We're putting a household robot into trial flats: two arms, a head and wheels, able to carry dishes, load a washer and mop a floor. We're a small start-up and need the first two with real users this year, then two a year. Parts and outside work should stay near €120,000 per robot. A small precision machine shop will build it with one fitter, and there's no money for moulds or dies.

It has to get through an 800 mm doorway, turn round in a 1.2 m kitchen aisle, and cross bevelled sills of 13 mm and 1:14 ramps, also on a freshly mopped floor. It should pick things up off the floor and reach 400 mm in over the edge of a 900 mm worktop. Each hand carries 1.5 kg, at full stretch and without the robot tipping, and holds ordinary 20 mm broom and mop handles. We'll want to try other hands later, so the wrist needs an ISO 9409-1-40-4-M6 flange. Keep it under 1.75 m tall, so it doesn't loom over people, and under 150 kg, so two of us can roll it into a van.

Half a metre a second is fast enough. If it does touch someone, it must stop before anything hard reaches them. Anyone standing nearby must be able to stop it, and the arms mustn't drop when they do. Run it on 24 V and plan for 900 W in hard work, 45 minutes to a charge. Our people will repair it in the flat, so batteries and electronics must come out without taking the robot apart.

# The design

**What a flat asks of the machine**

The hard cases pull against each other. The hands must reach both floor and worktop, yet 1.5 kg at full stretch loads every joint behind it. The base must be heavy and long enough not to tip, yet turn within 1.2 m. At two robots a year, no piece may need a tool of its own.

**Getting the hands to the floor**

With shoulders 1,160 mm up, a fixed trunk would need arms of 1,160 mm. The payload alone would then ask 1.5 × 9.81 × 1.095 = 16 N m of the shoulder, and the arm's own weight grows with its length. A lift needs about 420 mm of guided travel to reach the floor in front of the bumper. I choose a bending waist, 870 mm up. At 110° it brings the shoulders ahead of the base and down to 791 mm. The arm measures 275 + 270 + 153 + 55 + 45 = 798 mm to the fingertips, so it just touches down.

The waist hangs between two 12 mm aluminium column plates, tied by two webs. One plate carries the drive, the other a ball bearing on a steel trunnion.

**A base that turns in the aisle and keeps its grip**

Two driven wheels, 412 mm apart, let the robot turn on the spot. Their place decides the swept circle. Here the far bumper corner sweeps 539 mm; with the axle 300 mm further back, the front would sweep 626 mm and miss the aisle.

Six castors help carry the robot, two of them on outriggers 268 mm from the middle. With fixed wheels, a 13 mm sill under the front castors would lift the drive wheels 13 × 434 / 616 = 9.2 mm off the floor. So each gear motor slides on two ball rails, under a spring that lets it droop 11 mm. At full droop, spring and bought wheel parts press each tyre down with about 187 + 55 = 242 N. On a wet floor (friction 0.3) the pair pulls 145 N; the ramp asks 130 × 9.81 / 14 = 91 N.

Two 12.5 kg battery packs lie low behind the axle and serve as ballast, so the mass limit isn't spent on dead weight.

**Touching people softly**

A 42 mm deep foam strip switches after 3 mm and gives 30 more. On a mopped floor the wheels brake 130 kg with 2 × 291 × 0.3 = 175 N, or 1.34 m/s². From 0.25 m/s, with 20 ms to react, that takes 28 mm. From 0.5 m/s it takes 103 mm, more than any bumper I can fit. Full speed is therefore planned only upright and forward, with 0.6 m seen clear by scanner and cameras.

**Torque along the arm**

Eleven large joints share one hollow module: strain wave reducer, frameless motor, brake, encoders and driver, in three sizes. At 70% efficiency the motors cover the reducers' lasting ratings.

- Waist, size 40: 2.4 × 160 × 0.7 = 269 N m against 206. The worst pose is estimated at 159.
- Shoulder pitch, roll and arm twist, size 20: 47 N m against 40. Pitch is estimated at 38, of which the payload makes 1.5 × 9.81 × 0.733 = 10.8.
- Elbow and forearm twist, size 17: 21 N m against 20. The elbow is estimated at 17.

Size 20 is built up from a component set, a turned housing and a crossed roller bearing, and stays 70 mm across. Neck and wrists use seven bought actuators of 5 N m. A load in the grip puts 1.5 × 9.81 × 0.188 = 2.8 N m on the wrist, before the hand's own weight.

On the pitch axis itself, a 60 mm actuator beside the fork would stand far outside the wrist cover's 58 mm half-width. It sits 88 mm up the forearm instead and drives through a 05B roller chain on two 16-tooth sprockets. At the 11 N m peak the chain pulls 11 / 0.0205 = 537 N, 8.2 times below its breaking force.

**Hands for handles and plates**

Two fingers close against a thumb, each with two self-locking servos. The inner pads have a V-groove for a 20 mm handle. There a finger presses with 1.5 / 0.0334 = 45 N. At the fingertip pads it is 1.5 / 0.085 = 18 N, which at friction 0.5 on two sides holds 18 N against the payload's 14.7.

**Looking down on the work**

The forward cameras sit 1,432 and 1,512 mm up, well above a worktop, and an all-round camera tops the head at 1,563 mm. A mast 200 mm higher would see over the shoulders better, but breaks the height limit.

**What a shop without moulds can make**

There are 30 kinds of cover. Even at €5,000 a mould they would cost €150,000, more than a whole robot. They are sintered in nylon, filled and painted, with 2.5 to 3 mm walls; most have pillars that reach in to the frame.

Frame plates are laser cut from aluminium, the main ones located by dowels; the floor plate is 8 mm steel. Arm brackets are right angles, milled from solid in three set-ups. Motor housings are turned with bore and seats in one chucking, which keeps bearing and stator in line. Rotor shafts are 42CrMo4, ground where rings are pressed on.

**Power, stopping and leads**

Two 12 V, 40 Ah packs in series hold 960 Wh; 900 W for 45 minutes takes 675. A stop button on the rear box, about 650 mm up, a second on top of the chest and a radio stop each cut the drives and the brakes' supply. Spring brakes then hold the joints: an arm brake's 0.6 N m, times 160, is 96 N m at a size 20 joint. The rear box is out of reach from in front, so the second button stands beside the neck, 1,280 mm up. With the waist fully bent it faces forward, 790 mm up and 137 mm ahead of the bumper; on the chest's front it would then face the base.

The arms' leads run through the hollow joints and twist there instead of bending; at the wrist's side bend and the fingers they hang in a bow. Power and signal have separate plugs, which pass a 10 mm bore one after the other, so a lead is tested before it is threaded.

**Putting it together and getting back in**

Each joint is built and tested on the bench. The chassis comes first, then column and deck, then electronics and batteries, so the base is ballasted before the chest goes on. Head and body covers follow. The arms are finished aside, bolted to the shoulder yokes and plugged in at one coupler each.

The tail panel carries no wires. With it off, and plugs and screws undone, the batteries slide out to the rear. The lid pulls off upward to reach the computers. The chain is greased and tensioned with the wrist covers off.

**Check against the brief**

- Doorway, 800 mm: met without foam on the castors, 672 mm with the outer ones swung out and the arms hanging. With 42 mm foam on a 5 mm bar round them it is 766 plus their room to swivel, still to be checked.
- Aisle, 1.2 m: met, 1,079 mm.
- Sills and ramps: met on wheel droop, 9.2 and about 10 of 11 mm. On top of a sill the wheels use up their 4 mm of upward travel and lift the base, so crossing is to be tested. Whether 145 N pushes the front castors up a wet bevel is to be worked out from their load and its slope.
- Floor: met on reach, but only straight below the shoulders and with 6 mm to spare. Picking up flat things is to be tested.
- Worktop: met, 462 mm beyond the bumper. Loading a washer: not shown; the arm's way in through the door must be tried on the model.
- 1.5 kg a hand: open for a load in the grip. On estimated masses shoulder pitch has only about 5% in reserve, which the arms' foam and stronger finger servos must share; to be tested. The wrist's 2.8 of 5 N m still lacks the hand and those servos; that sum is to be completed. Missed for a wide dish of that weight held by its rim: with its centre 100 mm beyond the fingertip pads, it takes 1.5 × 9.81 × 0.338 = 5.0 N m, all that the wrist gives. Such a dish needs both hands, at 2.5 N m a wrist: will that do? Wet dishes may also slip, so stronger finger servos are needed: 30 N at half the friction, where these peak at 26. How much friction wet plates leave is to be measured first.
- Tipping: on a level floor, an estimated 53 N m holds the tail down in the worst pose, less what foam on chest, head and arms will take. To be tested, also on ramps. Braking comes on top: 175 N uses it up with the centre of mass only 53 / 175 = 0.30 m up, so how slowly base and waist must move there, for a sudden stop not to tip it, is to be worked out. Facing down a ramp, 91 N uses it up if the centre of mass lies 0.58 m up, so there the controller must draw the arms in as the waist bends, to win back up to 2 × 38 N m.
- 20 mm handles and wrist flange: met, by the V-grooves, and by four M6 on a 40 mm circle with a 25 mm pilot and a 6 mm pin.
- Height, 1.75 m: met, 1,563 mm with the head level and the arms down. Mass, 150 kg: met, about 130 kg by estimate. The motors drag even with the wheel release held, so the push up a van's ramp has to be measured.
- 0.5 m/s: open, and planned only upright and forward with a clear view; otherwise 0.25 m/s, and 0.1 with the waist bent past 30°. Scanner and cameras have no safety rating specified, so full speed must wait for a rated sensor. Down ramps it must be 0.1 too: 175 − 91 = 84 N then stops it in 10 mm. A tilt sensor on the floor plate tells the controller of a ramp. It has a gyroscope, as braking at 1.34 m/s² would else read as 7.8°, more than the ramp's 4.1°.
- Soft contact: open at the bumpers. On a level floor at 0.25 m/s it takes 28 of 30 mm, on estimated mass and friction; if a wet trial takes more, that speed must come down. Missed elsewhere: the outer castors stand up to 98 mm outside the bumpers, chest and head swing out ahead of them when the waist bends, and neither these nor the arms are padded. Castors, chest and head need switching foam; the arms, where it would overload the shoulder, need light plain foam and a stop triggered by the shoulders' force sensors. Arms and waist must stop within the foam's depth. On top of the chest the foam must also stand above the stop button, which is hard and 28 mm high, and leave a hand room to press it.
- Stop: met for anyone who can reach the rear box or, from in front, the top of the chest, also with the waist bent, as long as the controller keeps the head from covering the button there; from farther off it takes the radio transmitter that is bought with the receiver. Arms and waist are held. Waist and neck can't be released by hand afterwards. Each needs a held button that slowly backs it off anyone caught; how that one drive gets power while all else stays stopped is to be worked out.
- 24 V: met. 45 minutes at 900 W: met on capacity, to be tested.
- Repair in the flat: met for batteries and computers; to be tested for the converters, charge controller and wheel drivers, which sit under the deck, and for the boards and the neck and wrist drivers behind lid and covers; missed for the eleven large joints' drivers, whose joints must be taken out and opened. Would a spare arm for each side do for eight, and the workshop for three?
- Two a year without moulds or dies: met. The first two this year: not shown; it needs a dated plan with delivery times.
- €120,000: not costed; quotes must settle it before release. Printed covers, laser-cut plates and one joint module in three sizes serve it.

Four more limits stay with the controller. The wrist has its full side bend only up to 36° of pitch, and about 10° at full pitch. Its drives can peak at 11 N m, above the hand sensor's 10, and shoulder pitch and roll at 92 each, above the 91 N m of tilting moment that the other's bearing takes, so all must be capped. And while the head is nodded past 20°, it must not turn more than 25° to the left, or it could cover the chest's stop button: nodded 60° and turned 65°, its face hangs only 20 to 30 mm above it, and tilted too, it can touch it. The head's foam will tighten this limit.

The model that follows doesn't yet have the foam for castors, chest, head and arms, the stronger finger servos, the rated sensor and the buttons that back off waist and neck. They hold up its release, and so do the limits and stops that the controller needs.

design.py (build123d, millimetres) builds the pieces and their assembly, and ends with product, the parts list, where each made piece names the folder of its shop programs. Its other words: bodies: what moves as one, the first standing still; joins: how the copies of a body hold; joints: a tree, each at 0 in the pose drawn; stops: copies that meet at the end of a range; couples: gears, screws, belts and cables; rolls: how it runs on the floor; springs: their two ends; cables: drawn only; order: each copy with the way it comes from, and how far; show: about six seconds of the product at work; along: threaded on before the wire is fixed; yearly: how many are made in a year; spec: the ratings, loads, sizes and flows of such a product; drives: what moves each axis; tools: tool points with their payload. Part 1 of 5:

FILE: design.py
"""Two arms, head and waist on a two-wheeled base. +x is its left, -y its front."""
import functools
import math
from contextlib import contextmanager
from types import SimpleNamespace as Sizes

from build123d import *


# ================================================================ axes
WHEEL_D, WHEEL_X, WHEEL_Y = 264, 206, 12
WAIST_Y, WAIST_Z = -40, 870  # between the skirt's cheeks
SHOULDER_X, SHOULDER_Y, SHOULDER_Z = 228, -18, 1160
UPPER_ARM, FOREARM = 275, 270
NECK_Z = 1400  # where the neck's three axes meet
FINGER_Y, FINGER_Z, FINGER_PITCH, FINGER_LINK, FINGER_TIP = 22, -153, 18, 55, 45

# Arm joints from the shoulder out, with their ranges from upright with the arm hanging
# Each range is the joint's own. The wrist has its whole bend up to 36 of pitch and 10 of it at 60, and closing fingers end on the thumb
# Nodded past 20, the head must not turn more than 25 to the left: it could cover the chest's stop button, or touch it when tilted
ARM_AXES = {"shoulder pitch": (-180, 180), "shoulder roll": (0, 180), "arm twist": (-100, 100), "elbow": (0, 135),
            "forearm twist": (-180, 180), "wrist pitch": (-60, 60), "wrist bend": (-35, 35)}
WAIST_RANGE, YAW_RANGE, NOD_RANGE, TILT_RANGE = (-10, 110), (-80, 80), (-20, 60), (-25, 25)
INNER_RANGE, OUTER_RANGE = (-80, 60), (0, 90)  # the servos' travel; the thumb meets the fingers first, at 54 when they are wide open
SIDES, ENDS = {1: "left", -1: "right"}, {-1: "front", 1: "rear"}
POSE = {1: (35, 17, 58, 98, 109, -25, -1), -1: (26, 6, 37, 59, 96, 4, -32)}
GRIP = {1: (-4, 18), -1: (-4, 18)}
HEAD_PITCH, GRIP_Z = 50, -188

# ================================================================ skin
WALL, THIN, SEAM = 3, 2.5, 0.3  # body covers, limb covers, half a fixed seam
# Plan outlines: height, half width, nose, front corner, rear, and the radii at nose, front corner and rear corner.
BASE_ROWS = [(32, 222, -268, -200, 452, 420, 45, 45), (150, 222, -280, -204, 466, 420, 45, 45), (255, 213, -282, -198, 468, 420, 45, 45),
             (278, 210, -277, -190, 468, 420, 45, 45), (356, 197, -205, -116, 468, 380, 30, 45), (371, 195, -198, -112, 468, 380, 30, 45)]
SKIRT_ROWS = [(356.6, 197, -205, -116, 138, 380, 30, 20), (500, 172, -160, -85, 138, 320, 26, 20), (640, 151, -124, -57, 138, 260, 22, 20),
              (770, 141, -98, -40, 138, 240, 20, 20), (888, 140, -88, -36, 138, 240, 20, 20)]
TORSO_ROWS = [(990, 84, -92, -76, 50, 100, 28, 30), (1040, 116, -98, -74, 72, 160, 36, 36), (1100, 134, -100, -74, 84, 200, 40, 36),
              (1212, 142, -76, -58, 84, 200, 30, 30), (1250, 136, -54, -42, 66, 200, 20, 14)]
LID_ROWS = [(376, 206, 146, 480), (554, 185, 143, 476)]  # height, half width, front, rear
LID_CORNER, LID_EDGE = 45, 26
NOSE_SEAM, TAIL_SEAM = [(-162, 20), (-162, 272), (-84, 372)], 418
SKIRT_SEAM = (168, 104)  # half width of the front panel at its foot and under the cheeks
ARCH_R, SLOT_X, SLOT_Z, LIP_Z = 140, 180, (76, 134), 46
BEAD = Sizes(proud=4, w=13, top=112, sill=74)  # round the scanner's slot, and on to the wheel arch
GROOVE = Sizes(w=1.2, deep=0.8)  # seams within a cover
LID_GAP_X = 150  # beyond it the lid is open to the front
CHEEK_X, CHEEK_R, CHEEK_Z = (60, 114), 69, 800
TRUNK_X, BARREL_R = 58, 68
YOKE_R, RING_R, RING_X = 80, 67, 164
GRILLE_X, GRILLE_Y, GRILLE_Z = 68, -112, (1094, 1158)
COLLAR_Z, NECK_R = 1296, 35
HEAD_SIDE = [(-128, 137, 5), (-124, 2, 14), (-20, -38, 60), (50, -44, 40), (98, -16, 30), (98, 141, 26)]  # backward and up from the pitch axis
OMNI_Y = (-30, 28)
HEAD_X, CROWN_X, HEAD_BEVEL_Z = 103, 84, 118
EYES, EYE_D = [(40, 112), (54, 32)], 30
CROWN_SLOT = (-58, 50, 19)  # front, rear, half width
HOOD_X, HOOD_SIDE = 52, [(-38, -76, 12), (78, -76, 36), (114, -34, 36), (114, 46, 26), (-38, 46, 12)]
ARM_R, FOREARM_R, ROLL_BARREL_R, CAP_R, ELBOW_R, EAR_X = 53, 44, 39.5, 33, 36, 36.5
TWIST_SEAM, FOREARM_SEAM, TURN_GAP = 149, 105, 0.7
WRIST_X, WRIST_R, WRIST_NOTCH = 58, 30, (33.5, 51)
HAND_TAB = Sizes(half=27, y=(37, 43), tip=24)
HAND_X, HAND_Y, HAND_Z, HAND_RING_R = 59, 50, (-55, -67, -146), 49
SONAR = Sizes(w=62, h=54, t=3, deep=12, screws=(25, 21))
SONAR_PLACES = {"nose": [((0, -258, 268), (0, -1, 0.2)), ((176, -211, 243), (0.5, -1, 0.08)), ((-176, -211, 243), (-0.5, -1, 0.08))],
                "side": [((206, 38, 310), (1, 0, 0.17)), ((206, 212, 315), (1, 0, 0.17))]}

# ================================================================ joint drives
# Along its axis, from the output face back: strain wave reducer, housing with frameless motor and brake, motor encoder, driver, cap, joint encoder.
# Sizes 17 and 40 are housed flat gears. Size 20 is built up from a cup component set, a gear housing and a crossed roller bearing.
SMALL = dict(case_m=3, out_m=4, bearing=(17, 26, 5), bore=13, tube=12, stator=50, rim=1.6, coil=4, air=35, rotor=26,
             brake=(46, 12), board=6.5, cap=(4, 1.5), spigot=30, posts=40, lead=20.5, rear_n=6, tail=(15, 21, 4))
DRIVE = {
    17: Sizes(**SMALL, od=62, gear=27, flange=12, out=42, case_pcd=56, case_n=8, out_pcd=32, out_n=6, pilot=20, stack=8, rear_pcd=56, rear_m=3, ratio=120),
    20: Sizes(**SMALL, od=70, gear=40, flange=32, out=50, case_pcd=62, case_n=12, out_pcd=38, out_n=8, pilot=24, stack=14, rear_pcd=61, rear_m=4, ratio=160),
    40: Sizes(od=126, gear=52, flange=20, out=100, case_pcd=117, case_m=5, case_n=8, out_pcd=76, out_m=6, out_n=8, pilot=48, bearing=(25, 37, 7), bore=19,
              tube=18, stator=100, stack=15, rim=2.5, coil=6, air=75, rotor=62, brake=(90, 18), board=7, cap=(5, 2), spigot=46, posts=76, lead=34,
              rear_pcd=114, rear_m=5, rear_n=8, tail=(20, 27, 4), ratio=160)}
CUP = Sizes(spline=7.5, reach=21.3, boss=33, boss_t=4.3, bore=16, pcd=24, n=8, m=5, pilot=54)  # component set, size 20
CROSSED = Sizes(width=16.5, nose=57, step=3)  # its output bearing
TAIL = Sizes(spigot=7.5, relief=0.4, lip=0.9, collar=0.8, ring=2.2, seat=10, press=0.025)  # the cable tube, its rear bearing and the joint encoder
for d in DRIVE.values():
    d.z_bearing = -d.gear - d.bearing[2]
    d.z_stack = d.z_bearing - 1 - d.coil
    d.z_brake = d.z_stack - d.stack - d.coil - 1
    d.z_board = d.z_brake - d.brake[1]
    d.z_cap = d.z_board - d.board
    d.length = sum(d.cap) - d.z_cap
    d.hub = d.bearing[0] + 2.6
    d.z_floor = d.z_cap - d.bearing[2] - 0.2
    d.z_tail = d.z_floor - TAIL.relief - TAIL.lip - d.tail[2]
    d.z_end = d.z_tail - TAIL.collar - TAIL.ring
PRESS, RACE, SLIP, BOND = 0.04, 0.01, 0.03, 0.08  # on the diameter: interference of hubs and of bearing rings, register, glue line
PILOT_H, LEAD_IN, HOUSING_POST = 3, 0.5, 27
EDGE_BREAK = 0.4  # on cut edges that a hand meets
ACTUATOR = Sizes(out=30, pilot=40, nose=9, flange=6, square=54, holes=44, body=48, length=60, pcd=19, spigot=12, bore=10, socket=54, flat=22.8)  # neck and wrists
# Each bus socket takes two keyed plugs. They go through a bore of 10 one after the other, so a lead is made and tested whole, and then threaded.
BUS = Sizes(w=14, t=5.2, r=1.6, play=0.5, angle=26, nose=4.5, tower=7, plug=8, exit=6)
BUS_PLUGS = {"Power plug": Sizes(x=-2.6, w=8.8, r=2.2), "Signal plug": Sizes(x=4.6, w=4.8, r=1.6)}
COUPLER_D = 16

# ================================================================ frame
FLOOR_Z, DECK_Z, FRAME_X, FRAME_Y = (70, 78), (330, 340), (164, 176), (-175, 440)
FRAME_SCREWS, FRAME_DOWELS, DECK_REAR = (-100, 125, 250, 370), (-80, 345), 450
DOWEL = Sizes(d=5, length=16, sunk=8, slip=5.02, slot=8)  # pressed into an edge; the plate on it has one round hole and one slot
COLUMN_X, COLUMN_Y, COLUMN_R = (87, 99), 122, 63
COLUMN_OUTLINE = [(-COLUMN_Y, DECK_Z[1]), (COLUMN_Y, DECK_Z[1]), (COLUMN_Y, 790, 30), (WAIST_Y + 40, WAIST_Z + COLUMN_R, COLUMN_R),
                  (WAIST_Y - COLUMN_R, WAIST_Z + COLUMN_R, COLUMN_R), (WAIST_Y - COLUMN_R, 830, 40), (-42, 802, 16), (-56, 700), (-COLUMN_Y, 400)]
COLUMN_FEET, COLUMN_DOWELS = (-100, -35, 35, 100), (-80, 80)
WEB_Y, WEB_T, WEB_Z = (-28, 96), 10, (350, 770)  # the column's front and rear webs
WEB_SCREWS, WEB_DOWEL = (375, 500, 625, 745), 725
WAIST_LEG, WAIST_FOOT, WAIST_FOOT_Y = (33, 45), (998, 1010), (-72, 18)
CHEST_X, CHEST_Y, CHEST_TOP = (45, 55), (-62, 42), (1222, 1230)
CHEST_FEET, CHEST_TOP_SCREWS, CHEST_BACK, CHEST_BACK_SCREWS = (-58, -27, 4), (-40, 26), (1050, 1215, 4), (1065, 1200)
CHEST_DOWELS, TRUNNION_SLOT = (-42, -12), Sizes(x=(58, 86), w=13)
SHOULDER_SENSOR = Sizes(d=80, length=18, pcd=50, m=5, n=6, pilot=24, bore=14)
YOKE_FOOT, YOKE_HALF, YOKE_REAR, YOKE_EAR_R, LEG_T = (-62, -52), 31, 33, 26, 10
ROLL_FACE, TWIST_TOP, ELBOW_FACE, ELBOW_HALF, FOREARM_TOP, LIGHT_T = -44, -62, 37, 21, -53, 8
FORK_X, FORK_R, GIMBAL_Y, GIMBAL_R = (32, 40), 24, 13, 31
GIMBAL_WAY = Sizes(d=12, x=(-29.5, -18), w=12.4, r=3.2, floor=-6.5)
WRIST_BEARING = (25, 37, 7)
CHAIN = Sizes(pitch=8, links=38, roller=5, inner=3, width=8.6, plate=7.1)  # ISO 606 05B-1, greased; it drives the wrist's pitch
SPROCKET = Sizes(teeth=16, d=41, tooth=2.8, hub=28, length=6)
CHAIN_SPAN, TAKE_UP = (CHAIN.links - SPROCKET.teeth) * CHAIN.pitch / 2, (-0.5, 2)  # the actuator slides in to close the chain, and out to tension it
NUT_POCKET, KEY_WAY = Sizes(w=5.7, length=8, deep=5), 5.5  # for the sliding actuator's nuts, and for the driver that reaches its screws through the cheek
HAND_LEG, HAND_FOOT, HAND_HALF = (-34, -28), (-61, -55), 22
WRIST_SENSOR = Sizes(d=56, length=31, pcd=40, pilot=25, pin=6, back_pcd=32)  # ISO 9409-1-40-4-M6
PALM_X, PALM_Y, PALM_T = 52, 44, 8
SERVO = Sizes(half=11, horn=16, span=26, screws=5, foot=(7, 9), heel=19)
CHEEK_T, FINGER_FACE, PAD_T, WEB_SPAN = 2.5, 12, 2.5, (-42, -14)
FINGER_FORK = Sizes(half=SERVO.span / 2 + 0.04, flare=0.6)  # 0.08 of play on the servo's output
GRIP_PAD = Sizes(w=25, z=(-40.5, -17), middle=-33.4, t=4.5, root=1.5, flank=25)  # its groove cradles a handle
HAND_HUB = Sizes(x=41, y=-18, w=18, length=24, h=12, screws=7)
NECK_LEG, NECK_HALF, NOD_LEG, TILT_FACE = (19, 27), 16, (28, 34), 38
NECK_PLATE, NECK_PLATE_Z, NECK_PLATE_SCREWS = (39, 47), (-64, -39), (-58, -45)
CAMERA_Y, CAMERA_MOUNT = -45, Sizes(z=68, half=(27, 23), screws=(20, 15))
CAMERA_T, BEND_R, WING_X, CAMERA_Z, DRIVER_WAY = 3, 4, 87, (19, 112), 7
CAMERA_HUB = Sizes(w=124, h=18, deep=30, screws=45)
CASTORS = {50: Sizes(w=18, h=70, trail=22, head=36), 75: Sizes(w=25, h=100, trail=30, head=44)}
END_CASTOR, CASTOR_STEM, OUTRIGGER, OUTRIGGER_W = (104, -192), 8, (268, 208), 44
OUTRIGGER_SCREWS = [(y, z) for y in (-12, 12) for z in (114, 164)]
GEAR_MOTOR = Sizes(d=84, square=90, length=160, pilot=60, holes=70, shaft=20, reach=54)
# Each drive wheel slides on two rails, and a spring presses it to the floor. A bevelled sill of 13 under the front castors asks for 9.2 of its droop, a 1:14 ramp for 10.
# The springs are too light to lift the tail, even with the chest bent level and both arms stretched out under their load.
CARRIAGE = Sizes(half=45, below=43, wing=(93, 20), waist=70, t=6, gap=1.5, sunk=12, droop=11, bump=4)
KEEPER = Sizes(y=86, d=8, length=16, head=(13, 5.5), m=6, thread=11, spare=1)  # ISO 7379; holds the carriage while the side frame is off the floor plate
GUIDE = Sizes(y=62, z=130, w=15, h=10, length=100, pitch=40, block=(32, 58.8, 16), holes=(25, 25))  # miniature rail, size 15
SPRING = Sizes(outer=24, wire=3, coils=20, free=166, fitted=113, slot=40, tongue=100)  # 4.5 N/mm: 236 N as drawn, 187 at full droop
RIM_D, RIM_T, TYRE_W, DISC_D, HUB_X = 224, 8, 40, 240, (-22, 13)
HUB_R, RIM_WEB, HUB_GROOVE, TYRE_GAP, KEYWAY = 22, (-6, 0), (3, 7), 0.2, (6, 2.8)
BAND_T, HUB_WASHER = 2, 4
BUMPER = Sizes(t=5, z=(24, 49), x=194, end=-166, corner=-238, apex=-270, r=15, bow=300, rear=232)  # the bar behind the foam
FOAM = Sizes(deep=42, edge=9, horn=(26, 12, 80))  # it switches at 3 and gives 30 more, and stands over 40 before all that is hard
STOP = Sizes(x=(60, 167), w=20, t=18, heel=(30, 55), pad=(41, 86), screws=(65, 78))
GROMMETS = {10: 5.5, 12: 5.5, 14: 8, 16: 10}  # hole: length
BATTERY, BATTERY_AT, FLANGE = (150, 200, 190), (80, 227), Sizes(reach=15, t=4)
CASE_SOCKET, BATTERY_PLUG = Sizes(w=28, deep=7, h=14, down=19), Sizes(w=34, deep=22, h=18)
CLEAT = Sizes(w=60, foot=18, lip=10, h=12, screws=18, gap=FLANGE.t + 0.1, lead=1.5)
COMPUTER, COMPUTER_AT, PORT_Z = (88, 240, 160), (112, 300), 135
DUCT = Sizes(x=4, w=72, gap=5, pitch=6.4, n=12)  # a computer's heat sink, open from its base to its top
MODULE = (110, 80, 36)  # converters, charge controller and wheel drivers
CONVERTER_AT, CHARGER_AT, WHEEL_DRIVER_AT = (-100, 235), (0, 252), (80, -93)
SCANNER_Y, RELAY_AT, RECEIVER_AT, RECEIVER_H = -200, (30, 404), (0, 205), 72
FAN_HOLES, RECEIVER_HOLES, SPEAKER_HOLES = 35.75, (60, 30), 60
LID_FOOT = Sizes(x=167, y=(160, 300, 432), w=16, length=22, rib=5, beam=26, peg=8.8, collar=1.2)
PANEL = Sizes(x=-62, z=262, w=104, h=170, t=4, y=DECK_REAR, deep=38, rim=6, screws=20, arm=(182, 212))
ARM_RELEASE = Sizes(x=84, z=1150, wall=4)
BOARDS = {"Stop board": Sizes(w=116, h=120, holes=(53, 55)), "Junction board": Sizes(w=96, h=90, holes=(43, 40))}
PLUGS = {"Stop board": {"supply": (-36, 52), "tail buttons": (-10, 52), "contactors": (16, 53), "charger": (38, 52), "stop button": (50, 30), "radio": (50, 6), "computer": (-51, -26),
                        "front bumper": (-40, -53), "rear bumper": (-26, -53), "wheels": (-2, -53), "trunk": (30, -52), "chest stop": (41, -52)},
         "Junction board": {"supply": (-12, -30.5), "bus": (22, -31), "left": (-29, 35), "right": (29, 35), "left signal": (-42, 4), "right signal": (42, 4), "neck": (0, 38),
                            "left release": (-42, -26), "right release": (42, -26), "stop": (-27, -31), "stop button": (-42, -11)}}
FUSE_BOX = Sizes(y=338, w=100, length=44, h=30, holes=56)
STOP_BOARD_AT, JUNCTION_Z, STANDOFF = (0, 250), 1135, 10
HANDLE_D, HANDLE_SEAMS, MOP_HEAD, MOP_PLATE = 20, (480, 660, 860), (290, 130, 30), (196, 70, 5)

# ================================================================ screws: those in metal, and the castors' stems, are set in medium thread lock
CLEAR = {2.5: 2.9, 3: 3.4, 4: 4.5, 5: 5.5, 6: 6.6, 8: 9}
PITCH = {2.5: 0.45, 3: 0.5, 4: 0.7, 5: 0.8, 6: 1, 8: 1.25, 10: 1.5, 22: 1.5}
TAP_DRILL = {2.5: 2.05, 3: 2.5, 4: 3.3, 5: 4.2, 6: 5, 8: 6.8, 10: 8.5}
CAP_HEAD = {2.5: 4.5, 3: 5.5, 4: 7, 5: 8.5, 6: 10, 8: 13}
KEY = {2.5: 2, 3: 2.5, 4: 3, 5: 4, 6: 5, 8: 6}
SINK, TAPPING_PILOT = 2.24, 2.3

# ================================================================ ratings: N m lasting and at peak, degrees a second
# The base runs its full 0.5 m/s only upright and forward, where scanner and stereo cameras show the next 0.6 m clear down to the floor.
# Else no corner of it moves faster than 0.25: on a mopped floor (friction 0.3), with 20 ms to react, it then stops within 28 of the bumper's 30.
# With the waist bent past 30 it only creeps, at 0.1.
ARM_SPEED, NECK_SPEED, PAYLOAD = 45, 90, 1.5
MOTOR_TORQUE = {17: 0.25, 20: 0.42, 40: 2.4}  # times the ratio and 0.7: 21, 47 and 269 at the joint
RATING = {17: (20, 37, ARM_SPEED), 20: (40, 92, ARM_SPEED), 40: (206, 453, 20)}
ACTUATOR_RATING, WHEEL_RATING, FINGER_RATING = (5, 11), (15, 30, 220), ((1.5, 2.2, 90), (0.7, 1.1, 90))


# ================================================================ drawing helpers
PLANES = {"x": Plane.YZ, "y": Plane((0, 0, 0), (1, 0, 0), (0, -1, 0)), "z": Plane.XY}
AXES = {"x": Vector(1, 0, 0), "y": Vector(0, 1, 0), "z": Vector(0, 0, 1)}
ADD, CUT, KEEP = Mode.ADD, Mode.SUBTRACT, Mode.INTERSECT
UP, DOWN, FLIP = (Align.CENTER, Align.CENTER, Align.MIN), (Align.CENTER, Align.CENTER, Align.MAX), Rot(180, 0, 0)


def outline(corners, inset=0.0):
    """A face from corners (u, v) or (u, v, radius), drawn `inset` further in."""
    points = [Vector(c[0], c[1]) for c in corners]
    turn = math.copysign(1, sum(a.cross(b).Z for a, b in zip(points, points[1:] + points[:1])))
    arcs = []
    for k, corner in enumerate(corners):
        before, after = (points[k] - points[k - 1]).normalized(), (points[(k + 1) % len(points)] - points[k]).normalized()
        half, side = math.radians(before.get_angle(after)) / 2, math.copysign(1, before.cross(after).Z)
        toward = (after - before).normalized()
        tip = points[k] + toward * (side * turn * inset / math.cos(half))
        r = max(corner[2] - side * turn * inset, 0.5) if len(corner) > 2 and corner[2] else 0
        arcs.append((tip - before * r * math.tan(half), tip + toward * r * (1 / math.cos(half) - 1), tip + after * r * math.tan(half)))
    edges = []
    for (start, middle, end), following in zip(arcs, arcs[1:] + arcs[:1]):
        if (end - start).length > 1e-6:
            edges.append(Edge.make_three_point_arc(start, middle, end))
        if (following[0] - end).length > 1e-6:
            edges.append(Edge.make_line(end, following[0]))
    return Face(Wire(edges))


def rect(u0, u1, v0, v1, r=0):
    return [(u0, v0, r), (u1, v0, r), (u1, v1, r), (u0, v1, r)]


def both_sides(half):
    """Corners of the right half, and their mirror image."""
    return half + [(-c[0], *c[1:]) for c in reversed(half) if c[0]]


def lug(r, far, half):
    """Corners of an eye of radius r round the origin, whose flanks run tangent to (+-half, far)."""
    lean = math.atan2(half, abs(far)) - math.asin(r / math.hypot(half, far))
    tip = (r * math.tan(math.pi / 4 - lean / 2), -math.copysign(r, far), r)
    return both_sides([(half, far), tip])


def swapped(corners):
    return [(v, u, *r) for u, v, *r in corners]


def section(corners, axis, at, inset=0.0):
    """That outline across x (in y, z), y (in x, z) or z (in x, y)."""
    return Pos(AXES[axis] * at) * (PLANES[axis] * outline(corners, inset))


def prism(corners, axis, start, end, mode=ADD, inset=0.0):
    extrude(section(corners, axis, start, inset), amount=abs(end - start), dir=AXES[axis] * math.copysign(1, end - start), mode=mode)


def block(x0, x1, y0, y1, z0, z1, mode=ADD, r=0):
    prism(rect(x0, x1, y0, y1, r), "z", z0, z1, mode)


def at(point, way=(0, 0, 1), across=None):
    """A place whose z points along `way`, and its x `across`."""
    return Location(Plane(point, x_dir=across, z_dir=way))


def turned(profile, axis="z", mode=ADD, inset=0.0, centre=(0, 0, 0)):
    """A body of revolution from corners (radius, along); a profile that starts on the axis is solid."""
    face = outline(profile, inset) if profile[0][0] else outline(both_sides(profile[1:-1]), inset) & outline(rect(0, 999, -2000, 2000))
    place = at(centre, AXES[axis])
    revolve((place * Rot(90, 0, 0) * face).faces(), Axis(centre, AXES[axis]), mode=mode)


def rod(d, start, end, axis="z", centre=(0, 0, 0), mode=ADD):
    with Locations(at(Vector(centre) + AXES[axis] * ((start + end) / 2), AXES[axis])):
        Cylinder(d / 2, abs(end - start), mode=mode)


def plan(row, inset=0.0):
    z, half, nose, corner, rear, r_nose, r_front, r_rear = row
    return section(both_sides([(0, nose, r_nose), (half, corner, r_front), (half, rear, r_rear)]), "z", z, inset)


def leaning(rows, wall):
    """Sections through the rows, drawn in so far that a leaning wall keeps its thickness."""
    slopes = [max(abs(b[1] - a[1]), abs(b[2] - a[2])) / (b[0] - a[0]) for a, b in zip(rows, rows[1:])]
    return [plan(row, wall * math.hypot(1, max(slopes[max(k - 1, 0):k + 1]))) for k, row in enumerate(rows)]


def circle_of(pcd, count, z=0.0, start=None, place=Location()):
    """Places on a bolt circle, half a step off the x axis unless `start` is given."""
    first = 180 / count if start is None else start
    return [place * Rot(0, 0, first + 360 * k / count) * Pos(pcd / 2, 0, z) for k in range(count)]


def corners_of(half_x, half_y, z=0.0, place=Location()):
    return [place * Pos(u * half_x, v * half_y, z) for u in (1, -1) for v in (1, -1)]


def lifted(places, z):
    return [place * Pos(0, 0, z) for place in places]


def drill(places, d, depth):
    """Holes from each place along its -z."""
    with Locations(*places):
        Cylinder(d / 2, depth, align=DOWN, mode=CUT)


def tap(places, m, depth):
    """Blind threads, drilled three pitches deeper."""
    drill(places, m, depth)
    drill(places, TAP_DRILL[m], depth + 3 * PITCH[m])


def slot(places, w, h, r, depth):
    """Windows with round corners from each place along its -z."""
    for place in places:
        extrude(place * outline(rect(-w / 2, w / 2, -h / 2, h / 2, r)), amount=depth, dir=-place.z_axis.direction, mode=CUT)


def dowel_seats(places):
    drill(places, DOWEL.d, DOWEL.sunk)


def dowel_slot(place, along, depth):
    slot([at(place.position, place.z_axis.direction, along)], DOWEL.slot, DOWEL.slip, DOWEL.slip / 2, depth)


def dowel_holes(pair, depth):
    """A round hole locates the plate and a slot clocks it, whatever the two dowels' pitch."""
    drill(pair[:1], DOWEL.slip, depth)
    dowel_slot(pair[1], pair[1].position - pair[0].position, depth)


def countersink(places, m, depth):
    drill(places, CLEAR[m], depth)
    with Locations(*places):
        Cone(m / 2, SINK * m / 2, (SINK - 1) * m / 2, align=DOWN, mode=CUT)


def threads(places, m, depth, male=False):
    """The listing of a bought part's threads."""
    return [{"male": male, "d": m, "pitch": PITCH[m], "from": list(p.position), "to": list((p * Pos(0, 0, -depth)).position)} for p in places]


def perforate(place, columns, rows, pitch, d, depth):
    drill([place * Pos((u - (columns - 1) / 2 + v % 2 / 2) * pitch, (v - (rows - 1) / 2) * pitch * 0.87, 0) for v in range(rows) for u in range(columns - v % 2)], d, depth)


# ================================================================ where drives and screws sit, each in the frame of its link
X, Y, Z = AXES.values()
WAIST_DRIVE = at((WAIST_LEG[0], WAIST_Y, WAIST_Z), X, Z)
PITCH_DRIVE = at((YOKE_FOOT[0] - SHOULDER_SENSOR.length, 0, 0), X, Z)
ROLL_DRIVE = at((0, ROLL_FACE, 0), -Y, X)
TWIST_DRIVE = at((0, 0, TWIST_TOP - DRIVE[20].length), -Z, X)
ELBOW_DRIVE = at((ELBOW_FACE, 0, 0), X, Y)
FOREARM_DRIVE = at((0, 0, FOREARM_TOP - DRIVE[17].length), -Z, Y)
WRIST_DRIVE = at((FORK_X[0] + ACTUATOR.nose, 0, CHAIN_SPAN), X, Y)
GIMBAL_END = Pos(0, 0, -CHAIN_SPAN) * WRIST_DRIVE
BEND_DRIVE = at((0, HAND_LEG[1], 0), -Y, X)
YAW_DRIVE = Pos(0, 0, CHEST_TOP[0] + ACTUATOR.nose)
NOD_DRIVE = at((NOD_LEG[0], 0, 0), X, Y)
TILT_DRIVE = at((0, TILT_FACE, 0), -Y, X)
ELBOW_TOP, FORK_TOP = UPPER_ARM + TWIST_DRIVE.position.Z, FOREARM + FOREARM_DRIVE.position.Z
PALM_Z = HAND_FOOT[0] - WRIST_SENSOR.length
FINGERS = {"thumb": Pos(0, FINGER_Y, FINGER_Z), "index finger": Pos(FINGER_PITCH, -FINGER_Y, FINGER_Z) * Rot(0, 0, 180),
           "middle finger": Pos(-FINGER_PITCH, -FINGER_Y, FINGER_Z) * Rot(0, 0, 180)}
SERVO_BASE = PALM_Z - PALM_T - FINGER_Z
NECK = Pos(0, 0, NECK_Z)
HEAD = NECK * Rot(HEAD_PITCH, 0, 0)
YOKE_WAY = at((-43.8, ROLL_FACE - LEG_T, 0), -Y, Z)  # cable holes
UPPER_WAY = at((0, ROLL_FACE + DRIVE[20].length + LEG_T, -42), Y)
FOREARM_WAY = at((ELBOW_FACE - DRIVE[17].length - LIGHT_T, 0, -37), -X)
PALM_WAYS, FLOOR_WAY = [Pos(side * 36, 10, PALM_Z) for side in SIDES], Pos(149, -104, FLOOR_Z[1])
REAR_BUMPER = Pos(0, BUMPER.rear, 0) * Rot(0, 0, 180)
BASE_ENDS = {"front": Location(), "tail": REAR_BUMPER}
PANEL_AT = at((PANEL.x, PANEL.y, PANEL.z), Y, -X)
PANEL_SCREWS = [at((PANEL.x + side * PANEL.screws, PANEL.y, sum(DECK_Z) / 2), Y) for side in SIDES]
PANEL_POSTS = {side: at((side * sum(FRAME_X) / 2, FRAME_Y[1], sum(PANEL.arm) / 2), Y) for side in SIDES}
ARM_RELEASES = {side: at((side * ARM_RELEASE.x, TORSO_ROWS[2][4], ARM_RELEASE.z), Y, X) for side in SIDES}
PANEL_HOLES, PANEL_THREAD = {"Reset button": (19, 44), "Wheel release button": (-19, 44), "Main switch": (0, -8), "Charging socket": (19, -56), "Charge fuse": (-19, -56)}, 22
STOP_BOARD = Pos(*STOP_BOARD_AT, DECK_Z[1] + STANDOFF)
TILT_SENSOR = Pos(0, -95, FLOOR_Z[1])  # between the wheel drivers
CHEST_STOP = Pos(112, 26, TORSO_ROWS[-1][0])  # looks up beside the neck, and forward when the waist is bent
JUNCTION_BOARD = at((0, CHEST_Y[1] + CHEST_BACK[2] + STANDOFF, JUNCTION_Z), Y, -X)
SPEAKER_AT = at((0, GRILLE_Y + 11, sum(GRILLE_Z) / 2), Y, X)
FANS = {side: Pos(side * (COMPUTER_AT[0] + DUCT.x), COMPUTER_AT[1], DECK_Z[0]) * FLIP for side in SIDES}
RECEIVER = Pos(*RECEIVER_AT, LID_ROWS[1][0])
MODULES = {"Converter 12 V": [at((-FRAME_X[0], *CONVERTER_AT), X, -Y)], "Converter 5 V": [at((FRAME_X[0], *CONVERTER_AT), -X, Y)],
           "Charge controller": [Pos(*CHARGER_AT, DECK_Z[0]) * FLIP], "Wheel driver": [Pos(side * WHEEL_DRIVER_AT[0], WHEEL_DRIVER_AT[1], FLOOR_Z[1]) for side in SIDES]}
BATTERIES = {side: Pos(side * BATTERY_AT[0], BATTERY_AT[1], FLOOR_Z[1]) * Rot(0, 0, 180) for side in SIDES}  # their sockets look to the rear
COMPUTERS = {side: Pos(side * COMPUTER_AT[0], COMPUTER_AT[1], DECK_Z[1]) * Rot(0, 0, 90 - 90 * side) for side in SIDES}  # their ports look to the middle
RELAYS = {side: Pos(side * RELAY_AT[0], RELAY_AT[1], DECK_Z[1]) * Rot(0, 0, 90) for side in SIDES}
LID_FEET = [Pos(side * LID_FOOT.x, y, DECK_Z[1]) for side in SIDES for y in LID_FOOT.y]
SPRING_FOOT = WHEEL_D / 2 + CARRIAGE.half


def out_screws(size, place=Location(), z=0.0):
    return circle_of(DRIVE[size].out_pcd, DRIVE[size].out_n, z, place=place)


def rear_screws(size, place=Location(), z=0.0):
    """Places that look away from the drive's rear face, z outside it."""
    d = DRIVE[size]
    return circle_of(d.rear_pcd, d.rear_n, d.length + z, 0 if d.rear_n == 6 else None, place * FLIP)


def case_screws(size, z):
    return circle_of(DRIVE[size].case_pcd, DRIVE[size].case_n, z)


def brake_screws(size, z):
    return circle_of(DRIVE[size].posts, 3, -z, 90, FLIP)


def lead_holes(size, place=Location(), z=0.0):
    """The sockets where the bus comes to a drive's board, and where it goes on; y looks toward the axis."""
    return [place * Rot(0, 0, angle) * Pos(0, DRIVE[size].lead, -DRIVE[size].length - z) * FLIP for angle in (BUS.angle, -BUS.angle)]


def plug_slots(places, depth):
    slot(places, BUS.w + 2 * BUS.play, BUS.t + 2 * BUS.play, BUS.r + BUS.play, depth)


def plug_key(kind):
    """The nose of a plug, with one corner off."""
    x, w, t, corner = BUS_PLUGS[kind].x, BUS_PLUGS[kind].w / 2 - 0.9, BUS.t / 2 - 0.9, 1.2
    return [(x - w, -t), (x + w, -t), (x + w, t - corner), (x + w - corner, t), (x - w, t)]


def bus_sockets(places):
    for place in places:
        for kind in BUS_PLUGS:
            extrude(place * outline(plug_key(kind)), amount=BUS.nose + 0.2, dir=-place.z_axis.direction, mode=CUT)


def actuator_sockets(place=Location()):
    return {side: place * at((0, side * ACTUATOR.flat, -ACTUATOR.socket), Y * side, X) for side in SIDES}


def coupler_place(side):
    """The right one stands the other way up, so that no lead has to be twisted."""
    return arm_frames(side)[0] * YOKE_WAY * Rot(0, 0, 90 - 90 * side)


def coupler_sockets(place=Location()):
    """Toward the arm, and toward the chest."""
    return place, place * Pos(0, 0, -LEG_T) * FLIP


def cup_screws(z):
    """Inside the flexspline, z behind its boss's face."""
    return circle_of(CUP.pcd, CUP.n, DRIVE[20].gear - CUP.spline - CUP.reach + z, 0, FLIP)


def housing_posts(size, place=Location()):
    """Two threads in a housing's side, for covers."""
    return [place * at((side * DRIVE[size].od / 2, 0, -DRIVE[size].gear - HOUSING_POST), X * side) for side in (1, -1)]


def hub_screws(place=Location(), z=0.0):
    return circle_of(ACTUATOR.pcd, 4, z, place=place)


def flange_screws(place, z):
    """An actuator's four corner screws, z behind its flange's front, looking back."""
    return corners_of(ACTUATOR.holes / 2, ACTUATOR.holes / 2, ACTUATOR.nose + z, place * FLIP)


def output_seat(size, place, t):
    """Register and screw holes for a reducer's output, in a wall t thick."""
    drill([place * Pos(0, 0, t)], DRIVE[size].pilot, t)
    drill(out_screws(size, place, t), CLEAR[DRIVE[size].out_m], t)


def rear_seat(size, place, t):
    """Register, screw holes and slots for the plugs, at a drive's cap."""
    d = DRIVE[size]
    drill([place * Pos(0, 0, -d.length)], d.spigot, t)
    drill(rear_screws(size, place, t), CLEAR[d.rear_m], t)
    plug_slots(lead_holes(size, place, t), t)


def actuator_seat(place, t=LIGHT_T):
    drill([place * Pos(0, 0, t - ACTUATOR.nose)], ACTUATOR.pilot, t)
    drill(flange_screws(place, 0), 3, t)


def hub_seat(place, t):
    drill([place * Pos(0, 0, t)], ACTUATOR.spigot, t)
    drill(hub_screws(place, t), CLEAR[3], t)


def bearing_seat(sizes, place, t):
    """A press fit with a lead-in and a shoulder, in a wall t thick."""
    r = (sizes[1] - RACE) / 2
    drill([place], 2 * r, sizes[2])
    drill([place], sizes[1] - 4, t)
    with Locations(place):
        Cone(r, r + LEAD_IN, LEAD_IN, align=DOWN, mode=CUT)


def on_sides(x, spots):
    """Places on the faces at +-x, looking outward."""
    return {side: [at((side * x, y, z), X * side) for y, z in spots] for side in SIDES}


def on_ends(front, rear, spots):
    """Places on a front and a rear face, looking outward."""
    return {side: [at((x, y, z), Y * side) for x, z in spots] for side, y in ((-1, front), (1, rear))}


def feet(size, place, z):
    """The four mounting holes of a box with flanges at its two ends."""
    return corners_of(size[0] / 2 - 12, size[1] / 2 + 8, z, place)


def bumper_seats():
    """On the bar's back, at the floor plate's underside: x runs along the bar, y away from it."""
    slope = (BUMPER.corner - BUMPER.apex) / BUMPER.x
    return [Pos(side * x, BUMPER.apex + slope * x, FLOOR_Z[0]) * Rot(0, 0, side * math.degrees(math.atan(slope))) * Pos(0, BUMPER.t / 2, 0) for side in SIDES for x in STOP.x]


# Cover screws: where each bears on the frame, by the side of the cover.
FRAME_MID, COLUMN_MID, CHEST_MID = sum(FRAME_X) / 2, sum(COLUMN_X) / 2, sum(CHEST_X) / 2
SIDE_POSTS = on_sides(FRAME_X[1], [(-90, 255), (350, 110), (350, 270)])
NOSE_TABS = on_sides(FRAME_X[1], [(-150, 175), (-128, 295)])
TAIL_POSTS = [at((side * FRAME_MID, FRAME_Y[1], z), Y) for side in SIDES for z in (130, 290)]
SKIRT_POSTS = on_sides(COLUMN_X[1], [(-84, 380), (35, 392), (20, 590), (37, 769)])
APRON_TABS = on_sides(COLUMN_X[1], [(-88, 440), (-44, 690)])
WAIST_POSTS = on_ends(*WAIST_FOOT_Y, [(sum(WAIST_LEG) / 2, 948), (sum(WAIST_LEG) / 2, 978)])
CHEST_POSTS = {-1: [at((x, CHEST_Y[0], z), -Y) for x in (CHEST_MID, -CHEST_MID) for z in (1060, 1126)],
               1: [at((x, CHEST_Y[1] + CHEST_BACK[2], z), Y) for x in (CHEST_MID, -CHEST_MID) for z in CHEST_BACK_SCREWS]}
NECK_MID = sum(NECK_LEG) / 2
HOOD_POSTS = {-1: [at((NECK_MID, -NECK_HALF, z), -Y) for z in (-92, -60)], 1: [at((NECK_MID, NECK_HALF, -92), Y), at((-14, NECK_PLATE[1], -50), Y)]}
HEAD_POSTS = on_sides(WING_X, [(-9, 98), (3, -14)])
SHOULDER_POSTS = on_ends(ROLL_FACE - LEG_T, YOKE_REAR, [(sum(YOKE_FOOT) / 2, z) for z in (-18, 18)])
UPPER_POSTS = {side: [at((side * DRIVE[20].od / 2, 6, TWIST_TOP + LEG_T / 2), X * side), housing_posts(20, TWIST_DRIVE)[side < 0]] for side in SIDES}
ELBOW_POSTS = on_ends(-ELBOW_HALF, ELBOW_HALF, [(ELBOW_FACE + LEG_T / 2, 48), (ELBOW_FACE + LEG_T / 2, 102)])
FOREARM_POSTS = {side: [at((-14, side * DRIVE[17].od / 2, FOREARM_TOP + LIGHT_T / 2), Y * side), housing_posts(17, FOREARM_DRIVE)[side < 0]] for side in SIDES}
WRIST_POSTS = on_ends(-ACTUATOR.square / 2, ACTUATOR.square / 2, [(side * sum(FORK_X) / 2, 78) for side in SIDES])
HAND_POSTS = on_ends(-PALM_Y, PALM_Y, [(side * 38, PALM_Z - PALM_T / 2) for side in SIDES])
POST = {3: Sizes(d=9, bore=6.2, hole=3.6, floor=3), 4: Sizes(d=12, bore=8.2, hole=5, floor=4)}


def both(posts):
    return posts[1] + posts[-1]


def arm_frames(side):
    """Shoulder, upper arm, elbow, forearm, wrist fork, gimbal and hand of the left (1) or right (-1) arm."""
    pitch, roll, twist, elbow, turn, nod, bend = POSE[side]
    shoulder = Pos(side * SHOULDER_X, SHOULDER_Y, SHOULDER_Z) * Rot(-pitch, 0, 0)
    upper = shoulder * Rot(0, -side * roll, 0)
    lower = upper * Pos(0, 0, -UPPER_ARM) * Rot(0, 0, -side * twist)
    fore = lower * Rot(-elbow, 0, 0)
    fork = fore * Pos(0, 0, -FOREARM) * Rot(0, 0, side * turn)
    gimbal = fork * Rot(nod, 0, 0)
    return shoulder * Rot(0, 90 - 90 * side, 0), upper, lower, fore, fork, gimbal, gimbal * Rot(0, bend, 0)


# ================================================================ skins: the outer body of each link or, given a wall, the room inside it
@functools.cache
def base_skin(wall=0):
    with BuildPart() as skin:
        loft(leaning(BASE_ROWS, wall), ruled=True)
    return skin.part


@functools.cache
def lid_skin(wall=0):
    with BuildPart() as skin:
        loft([section(both_sides([(half, front), (half, rear, LID_CORNER)]), "z", z - wall * k, wall) for k, (z, half, front, rear) in enumerate(LID_ROWS)], ruled=True)
        fillet([e for e in skin.edges().group_by(Axis.Z)[-1] if e.center().Y > LID_ROWS[1][2] + 20], LID_EDGE - wall)
    return skin.part


@functools.cache
def skirt_skin(wall=0):
    top, half, front, crown = SKIRT_ROWS[-1][0], SKIRT_ROWS[-1][1], WAIST_Y - CHEEK_R, WAIST_Z + CHEEK_R
    with BuildPart() as cheeks:
        prism([(front, CHEEK_Z, 5), (110, CHEEK_Z), (110, top - 12), (WAIST_Y + 45, crown, 60), (front, crown, CHEEK_R - 8)], "x", -150, 150, inset=wall)
        prism(both_sides([(CHEEK_X[1], front - 2), (half - 3, -20), (half - 7, 120)]), "z", CHEEK_Z - 10, 960, KEEP, wall)
        block(-CHEEK_X[0] - wall, CHEEK_X[0] + wall, -200, 200, CHEEK_Z - 10, 960, CUT)
    with BuildPart() as pads:  # the two raised steps under the waist
        prism([(-40, 790), (-88, 790), (-106, 742), (-106, 700), (-122, 688), (-113, 650), (-40, 650)], "x", -62 + wall, 62 - wall, inset=wall)
        prism(both_sides([(0, -132, 100), (62, -104, 6), (66, -30)]), "z", 640, 800, KEEP, wall)
    with BuildPart() as skin:
        loft(leaning(SKIRT_ROWS, wall))
        if wall:
            block(-200, 200, -200, 200, top - wall, top + 10, CUT)
        add(cheeks.part)
        add(pads.part)
    return skin.part


@functools.cache
def chest_skin(wall=0):
    low, *middle, high = TORSO_ROWS
    end = RING_X + 2 * wall
    with BuildPart() as skin:
        loft(leaning([(low[0] + wall, *low[1:]), *middle, (high[0] - wall, *high[1:])], wall), ruled=True)
        turned([(0, -end), (RING_R, -end), (YOKE_R, -112, 150), (YOKE_R, 112, 150), (RING_R, end), (0, end)], "x", inset=wall, centre=(0, SHOULDER_Y, SHOULDER_Z))
        prism(rect(-GRILLE_X, GRILLE_X, *GRILLE_Z, 8), "y", GRILLE_Y + wall, -60, inset=wall)
        turned([(0, 1222), (52, 1222), (52, 1250), (NECK_R + 8, COLLAR_Z - 14, 40), (NECK_R + 4.5, COLLAR_Z + 2 * wall), (0, COLLAR_Z + 2 * wall)], inset=wall)
    return skin.part


@functools.cache
def waist_skin(wall=0):
    top = TORSO_ROWS[0][0] - 2 * SEAM + 2 * wall
    with BuildPart() as skin:
        rod(2 * (BARREL_R - wall), -TRUNK_X + wall, TRUNK_X - wall, "x", (0, WAIST_Y, WAIST_Z))
        prism([(WAIST_Y - 44, WAIST_Z), (WAIST_Y + 64, WAIST_Z), (38, top), (WAIST_Y - 44, top)], "x", -TRUNK_X + wall, TRUNK_X - wall, inset=wall)
    return skin.part


@functools.cache
def hood_skin(wall=0):
    """About the neck's pitch axis."""
    with BuildPart() as skin:
        prism(HOOD_SIDE, "x", -HOOD_X + wall, HOOD_X - wall, inset=wall)
        fillet(skin.edges().filter_by(lambda e: abs(e.center().X) > 1), 9 - wall)
        rod(2 * (NECK_R - wall), COLLAR_Z - NECK_Z - 12 - wall, -50)
    return skin.part


@functools.cache
def head_skin(wall=0):
    """About the neck's pitch axis, looking straight ahead."""
    with BuildPart() as skin:
        prism(HEAD_SIDE, "x", -HEAD_X - 5, HEAD_X + 5, inset=wall)
        prism(both_sides([(HEAD_X - 10, -60), (HEAD_X, 20, 100), (HEAD_X, HEAD_BEVEL_Z, 8), (CROWN_X - 8, 146)]), "y", -140, 110, KEEP, wall)
        prism(both_sides([(CROWN_X + 4, -134), (HEAD_X + 3, -116), (HEAD_X + 3, 66), (CROWN_X - 4, 104)]), "z", -60, 150, KEEP, wall)
    return skin.part


@functools.cache
def shoulder_skin(wall=0):
    """About the shoulder's centre, x outward; the roll drive's round cap is in front."""
    ring = RING_X + 2 * TURN_GAP - SHOULDER_X
    with BuildPart() as ear:
        prism(swapped(lug(CAP_R - 0.5, ring + 1 - 3 * wall, 40)), "y", -65 + wall, -36, inset=wall)
        turned([(0, ring - 20), (RING_R - 2, ring - 20), (RING_R + 16, ring + 45), (90, 50), (0, 50)], "x", KEEP, wall)
    with BuildPart() as skin:
        turned([(0, ring - 2 * wall), (RING_R, ring - 2 * wall), (RING_R - 1, ring + 20, 50), (46, -8), (0, -8)], "x", inset=wall)
        add(ear.part)
        turned([(0, -72), (CAP_R, -72, 5), (CAP_R, -36), (0, -36)], "y", inset=wall)
        prism([(-44, -30), (-44, 30), (-52, 78), (60, 78), (60, -78), (-52, -78)], "y", -42 - wall, 100, CUT, -wall)  # room for the arm's swing
    return skin.part


@functools.cache
def upper_arm_skin(wall=0):
    """About the shoulder's centre, hanging."""
    r = ROLL_BARREL_R
    with BuildPart() as fairing:
        prism([(20, 0), (69, 0), (67, -68, 24), (30, -104), (20, -104)], "x", -r + 1 + wall, r - 1 - wall, inset=wall)
        prism(both_sides([(r + 2, 10), (r + 2, 57), (r - 12, 73)]), "z", -120, 10, KEEP, wall)
    with BuildPart() as skin:
        rod(2 * (ARM_R - wall), -TWIST_SEAM + TURN_GAP - wall, 0)
        prism(both_sides([(r - 1.5, 4), (ARM_R + 1, -132), (ARM_R + 1, -170)]), "y", -60, 60, KEEP, wall)
        prism([(-70, 20), (-70, -54), (0, -35), (70, -54), (70, 20)], "y", -60, -40 + wall, CUT, -wall)  # room for the shoulder's ear
        turned([(0, -41 - 2 * wall), (r - 1, -41 - 2 * wall), (r, -33), (r, 63, 8), (r - 9, 73, 6), (0, 73)], "y", inset=wall)
        add(fairing.part)
    return skin.part


@functools.cache
def elbow_skin(wall=0):
    """The upper arm below its twist seam, about the elbow; the drive's ear is at +x."""
    top = UPPER_ARM - TWIST_SEAM - TURN_GAP
    with BuildPart() as ear:
        prism(lug(CAP_R - 2, top + 2 * wall, 24.5), "x", EAR_X - 2 * wall, 58 - wall, inset=wall)
        prism([(20, -40), (57, -40), (57, 50, 100), (49.5, top + 10), (20, top + 10)], "y", -40, 40, KEEP, wall)
    with BuildPart() as skin:
        rod(2 * (ARM_R - wall), 0, top + wall)
        prism([(ELBOW_R - 1, -4), (ARM_R + 1, 100), (ARM_R + 1, 140), (-ARM_R - 1, 140), (-ARM_R - 1, 116), (-CAP_R, 56), (-CAP_R + 4, -4)], "x", -60, 60, KEEP, wall)
        prism([(70, -10), (70, -3), (-40, 107), (-70, 152), (-70, -10)], "x", -60, EAR_X + wall, CUT, -wall)  # room for the folded forearm and its flaring wrist cover
        add(ear.part)
    return skin.part

@functools.cache
def forearm_skin(wall=0):
    """The forearm up to its twist seam, about the elbow."""
    with BuildPart() as fairing:
        prism([(-20, 0), (-55, 0), (-53, -58, 16), (-22, -92), (-20, -92)], "y", -ELBOW_R + 1 + wall, ELBOW_R - 1 - wall, inset=wall)
        prism([(0, -ELBOW_R - 2), (0, ELBOW_R + 2), (-44, ELBOW_R + 2), (-58, ELBOW_R - 9), (-58, -ELBOW_R + 9), (-44, -ELBOW_R - 2)], "z", -120, 10, KEEP, wall)
    with BuildPart() as skin:
        rod(2 * (FOREARM_R - wall), -FOREARM_SEAM + TURN_GAP - wall, 0)
        prism(both_sides([(ELBOW_R - 1.5, 4), (FOREARM_R + 1, -84), (FOREARM_R + 1, -130)]), "x", -60, 60, KEEP, wall)
        prism([(-60, -115), (0, -55), (60, -55), (60, 20), (-60, 20)], "x", 34.5 - wall, 60, CUT, -wall)  # room for the upper arm's ear
        turned([(0, -58), (ELBOW_R - 9, -58, 6), (ELBOW_R, -51, 6), (ELBOW_R, 34.5 + 2 * wall), (0, 34.5 + 2 * wall)], "x", inset=wall)
        add(fairing.part)
    return skin.part


@functools.cache
def wrist_skin(wall=0):
    """The forearm beyond its twist seam, about the wrist's centre."""
    top = FOREARM - FOREARM_SEAM - TURN_GAP
    side_view = both_sides([(WRIST_R, -WRIST_R, WRIST_R - 2), (WRIST_R, 24, 40), (39, 60), (FOREARM_R + 2, top + 20)])
    stations = [(WRIST_X - wall, 7 + wall / 2), (WRIST_X - 10 - 0.3 * wall, wall)]
    with BuildPart() as skin:
        turned([(0, -40), (68, -40), (68, 92), (FOREARM_R, top - 2), (FOREARM_R, top + 2 * wall), (0, top + 2 * wall)], inset=wall)
        loft([section(side_view, "x", side * x, inset) for side in SIDES for x, inset in stations[::side]], ruled=True, mode=KEEP)
    return skin.part


@functools.cache
def hand_skin(wall=0):
    """About the wrist's centre, the fingers toward -z."""
    back, step, front = HAND_Z
    with BuildPart() as skin:
        prism(rect(-HAND_X, HAND_X, -HAND_Y, HAND_Y, 7), "z", step - wall, front + wall, inset=wall)
        turned([(0, back), (HAND_RING_R - 5, back), (HAND_RING_R, back - 5, 4), (HAND_RING_R, step - 12), (0, step - 12)], inset=wall)
    return skin.part


# ================================================================ covers: printed in nylon, filled and painted
def hollow(skin, wall, posts=(), m=3, lumps=()):
    """A skin less its room. Pillars run in to the frame at `posts`, each bored for its screw; `lumps` stay solid."""
    post = POST[m]
    with BuildPart() as room:
        add(skin(wall))
        if posts:
            with Locations(*posts):
                Cylinder(post.d / 2, 140, align=UP, mode=CUT)
        for lump in lumps:
            add(lump, mode=CUT)
    add(skin())
    add(room.part, mode=CUT)
    if posts:
        drill(lifted(posts, post.floor + 140), post.bore, 140)
        drill(lifted(posts, post.floor), post.hole, post.floor)


def lump(place, w, h, start, end):
    return place * Solid.make_box(w, h, end - start, Plane((-w / 2, -h / 2, start)))


def tabs(places, toward):
    """Ribs that lie on the frame's side at each place, and run `toward` the cover."""
    return [Pos(p.position + p.z_axis.direction * POST[4].floor / 2) * lump(at((0, 0, 0), toward, X), POST[4].floor, 20, -10, 130) for p in places]


def drill_tabs(places):
    drill(lifted(places, POST[4].floor), POST[4].hole, POST[4].floor)


def half(whole, axis, side, middle=0.0):
    with BuildPart() as cover:
        add(whole)
        prism(rect(-2000, 2000, -2000, 2000), axis, middle + side * SEAM, middle + side * 600, KEEP)
    return cover.part


def sonar_places(where, side=1):
    return [at((side * x, y, z), (side * u, v, w), Z.cross(Vector(side * u, v, w))) for (x, y, z), (u, v, w) in SONAR_PLACES[where]]


def sonar_screws(place, z):
    return [place * Pos(k * SONAR.screws[0], k * SONAR.screws[1], z) for k in (1, -1)]


@functools.cache
def base_shell():
    sonars = sonar_places("nose") + sonar_places("side") + sonar_places("side", -1)
    lumps = [lump(p, SONAR.w + 7, SONAR.h + 7, -SONAR.deep - 8, 30) for p in sonars] + [lump(PANEL_AT, PANEL.w + 2 * WALL, PANEL.h + 2 * WALL, PANEL.t + 1, 30)]
    with BuildPart() as bead:
        prism(rect(-SLOT_X - BEAD.w, SLOT_X + BEAD.w, SLOT_Z[0] - BEAD.w, BEAD.top, 22), "y", -300, -190)
        for side in SIDES:
            block(side * (SLOT_X + BEAD.w + 8), side * 300, -300, WHEEL_Y, 0, BEAD.sill)
        add(base_skin(-BEAD.proud), mode=KEEP)
        add(base_skin(WALL / 2), mode=CUT)
    with BuildPart() as shell:
        hollow(base_skin, WALL, both(SIDE_POSTS) + TAIL_POSTS, 4, lumps + tabs(both(NOSE_TABS), -Y))
        add(bead.part)
        drill_tabs(both(NOSE_TABS))
        add(lump(sonars[0], SONAR.w + 7, SONAR.h + 7, -SONAR.deep - 8, -SONAR.deep))  # the middle sensor stands proud
        add([lump(p, SONAR.w + 1, SONAR.h + 1, -SONAR.deep, 30) for p in sonars], mode=CUT)
        add([lump(p, SONAR.w - 22, SONAR.h - 10, -SONAR.deep - 9, 0) for p in sonars], mode=CUT)
        drill([s for p in sonars for s in sonar_screws(p, -SONAR.deep)], TAPPING_PILOT, 9)
        add(lump(PANEL_AT, PANEL.w, PANEL.h, 0, 30), mode=CUT)  # the service panel stays on the frame, behind this window
        prism(rect(-SLOT_X, SLOT_X, *SLOT_Z, 22), "y", -300, -190, CUT)  # the scanner's slot
        for end in BASE_ENDS.values():  # raised edges over the bumpers
            add(lump(end * Pos(0, -230, 0), 500, 136, 0, LIP_Z + 8), mode=CUT)
        prism([(WHEEL_Y - ARCH_R, 0), (WHEEL_Y - ARCH_R, WHEEL_D / 2 + ARCH_R, ARCH_R), (WHEEL_Y + ARCH_R, WHEEL_D / 2 + ARCH_R, ARCH_R), (WHEEL_Y + ARCH_R, 0)], "x", -300, 300, CUT)
        y = OUTRIGGER[1]
        prism([(y - 70, 0), (y - 70, 112), (y - 26, 112, 6), (y - 26, 182, 6), (y + 26, 182, 6), (y + 26, 104, 6), (y + 60, 104, 12), (y + 60, 0)], "x", -300, 300, CUT)
        block(-250, 250, -250, SKIRT_ROWS[0][4] + 2 * SEAM, BASE_ROWS[-2][0], 400, CUT)  # the skirt stands here
    return shell.part


def nose_region(grow):
    return [(-400, 0), (NOSE_SEAM[0][0] + grow, 0), *((y + grow, z) for y, z in NOSE_SEAM[1:]), (-400, NOSE_SEAM[-1][1])]


def tab_room(places, toward):
    """What a cover's tabs take of its neighbour's room."""
    return [Pos(p.position + p.z_axis.direction * POST[4].floor / 2) * lump(at((0, 0, 0), toward, X), POST[4].floor + 1, 21, -11, 60) for p in places]


def make_nose():
    with BuildPart() as region:
        prism(nose_region(-SEAM), "x", -300, 300)
        add(tab_room(both(NOSE_TABS), -Y))
    with BuildPart() as nose:
        add(base_shell())
        add(region.part, mode=KEEP)
    return nose.part


def make_tail_panel():
    """Carries no wire: it comes off by itself, and frees the batteries."""
    with BuildPart() as panel:
        add(base_shell())
        block(-300, 300, TAIL_SEAM + SEAM, 600, 0, 400, KEEP)
    return panel.part


def make_side_panel(side):
    with BuildPart() as panel:
        add(base_shell())
        block(0, side * 300, -300, TAIL_SEAM - SEAM, 0, 400, KEEP)
        prism(nose_region(SEAM), "x", -300, 300, CUT)
        add(tab_room(NOSE_TABS[side], -Y), mode=CUT)
    return panel.part


def make_lid():
    """Three frames carry it down to the deck, where its pegs stick in rubber; it pulls off upward."""
    f, low, top = LID_FOOT, LID_ROWS[0][0], LID_ROWS[1][0]
    inner, sole = f.x - f.w / 2, DECK_Z[1] + f.collar
    with BuildPart() as frames:
        for y in f.y:
            prism(rect(-250, 250, low, top), "y", y - f.rib / 2, y + f.rib / 2)
            prism(rect(-inner, inner, low - 40, top - f.beam, 20), "y", y - f.rib, y + f.rib, CUT)
    with BuildPart() as gaps:  # beside the skirt; the computers' air leaves here
        for side in SIDES:
            block(side * LID_GAP_X, side * 250, 0, LID_ROWS[0][2] + 2 * WALL, low - 1, top - LID_EDGE)
        add(Pos(0, -4 * WALL, 0) * lid_skin(WALL), mode=KEEP)
    with BuildPart() as lid:
        hollow(lid_skin, WALL, lumps=frames.part.solids())
        add(gaps.part, mode=CUT)
        for foot in LID_FEET:
            x, y, _ = foot.position
            block(x - f.w / 2, x + f.w / 2, y - f.length / 2, y + f.length / 2, sole, low + 40, r=2)
            turned([(0, sole - 9), (f.peg / 2 - 1, sole - 9), (f.peg / 2, sole - 7), (f.peg / 2, sole), (0, sole)], centre=(x, y, 0))
        drill(corners_of(*RECEIVER_HOLES, 0, RECEIVER), CLEAR[4], WALL + 1)
        drill([RECEIVER], 14, WALL + 1)
    return lid.part


@functools.cache
def skirt_shell():
    with BuildPart() as shell:
        hollow(skirt_skin, WALL, both(SKIRT_POSTS), 4, tabs(both(APRON_TABS), -Y))
        drill_tabs(both(APRON_TABS))
        prism([(-200, CHEEK_Z - 3), (WAIST_Y + 74, CHEEK_Z - 3), (WAIST_Y + 92, 1000), (-200, 1000)], "x", -CHEEK_X[0], CHEEK_X[0], CUT)  # the waist swings here
        rod(2 * CHEEK_R - 8, -CHEEK_X[0] - WALL - 1, CHEEK_X[0] + WALL + 1, "x", (0, WAIST_Y, WAIST_Z), CUT)
        prism(COLUMN_OUTLINE, "x", -COLUMN_X[1], COLUMN_X[1], CUT, -0.5)  # slides on over the column
        perforate(at((0, -170, 614), -Y, X), 11, 9, 11, 3, 90)
        for row in SKIRT_ROWS[1:3]:  # two seams across the front and round its corners
            with BuildPart(mode=CUT):
                block(-200, 200, -200, -10, row[0] - GROOVE.w / 2, row[0] + GROOVE.w / 2)
                extrude(plan(row, GROOVE.deep), amount=GROOVE.w, both=True, mode=CUT)
        block(-40, 40, 120, 160, 340, LID_ROWS[0][0] + 24, CUT)  # air way
    return shell.part


def apron_region(grow):
    low, high = SKIRT_SEAM
    return both_sides([(low + grow, 350), (high + grow, CHEEK_Z - 5 + grow)])
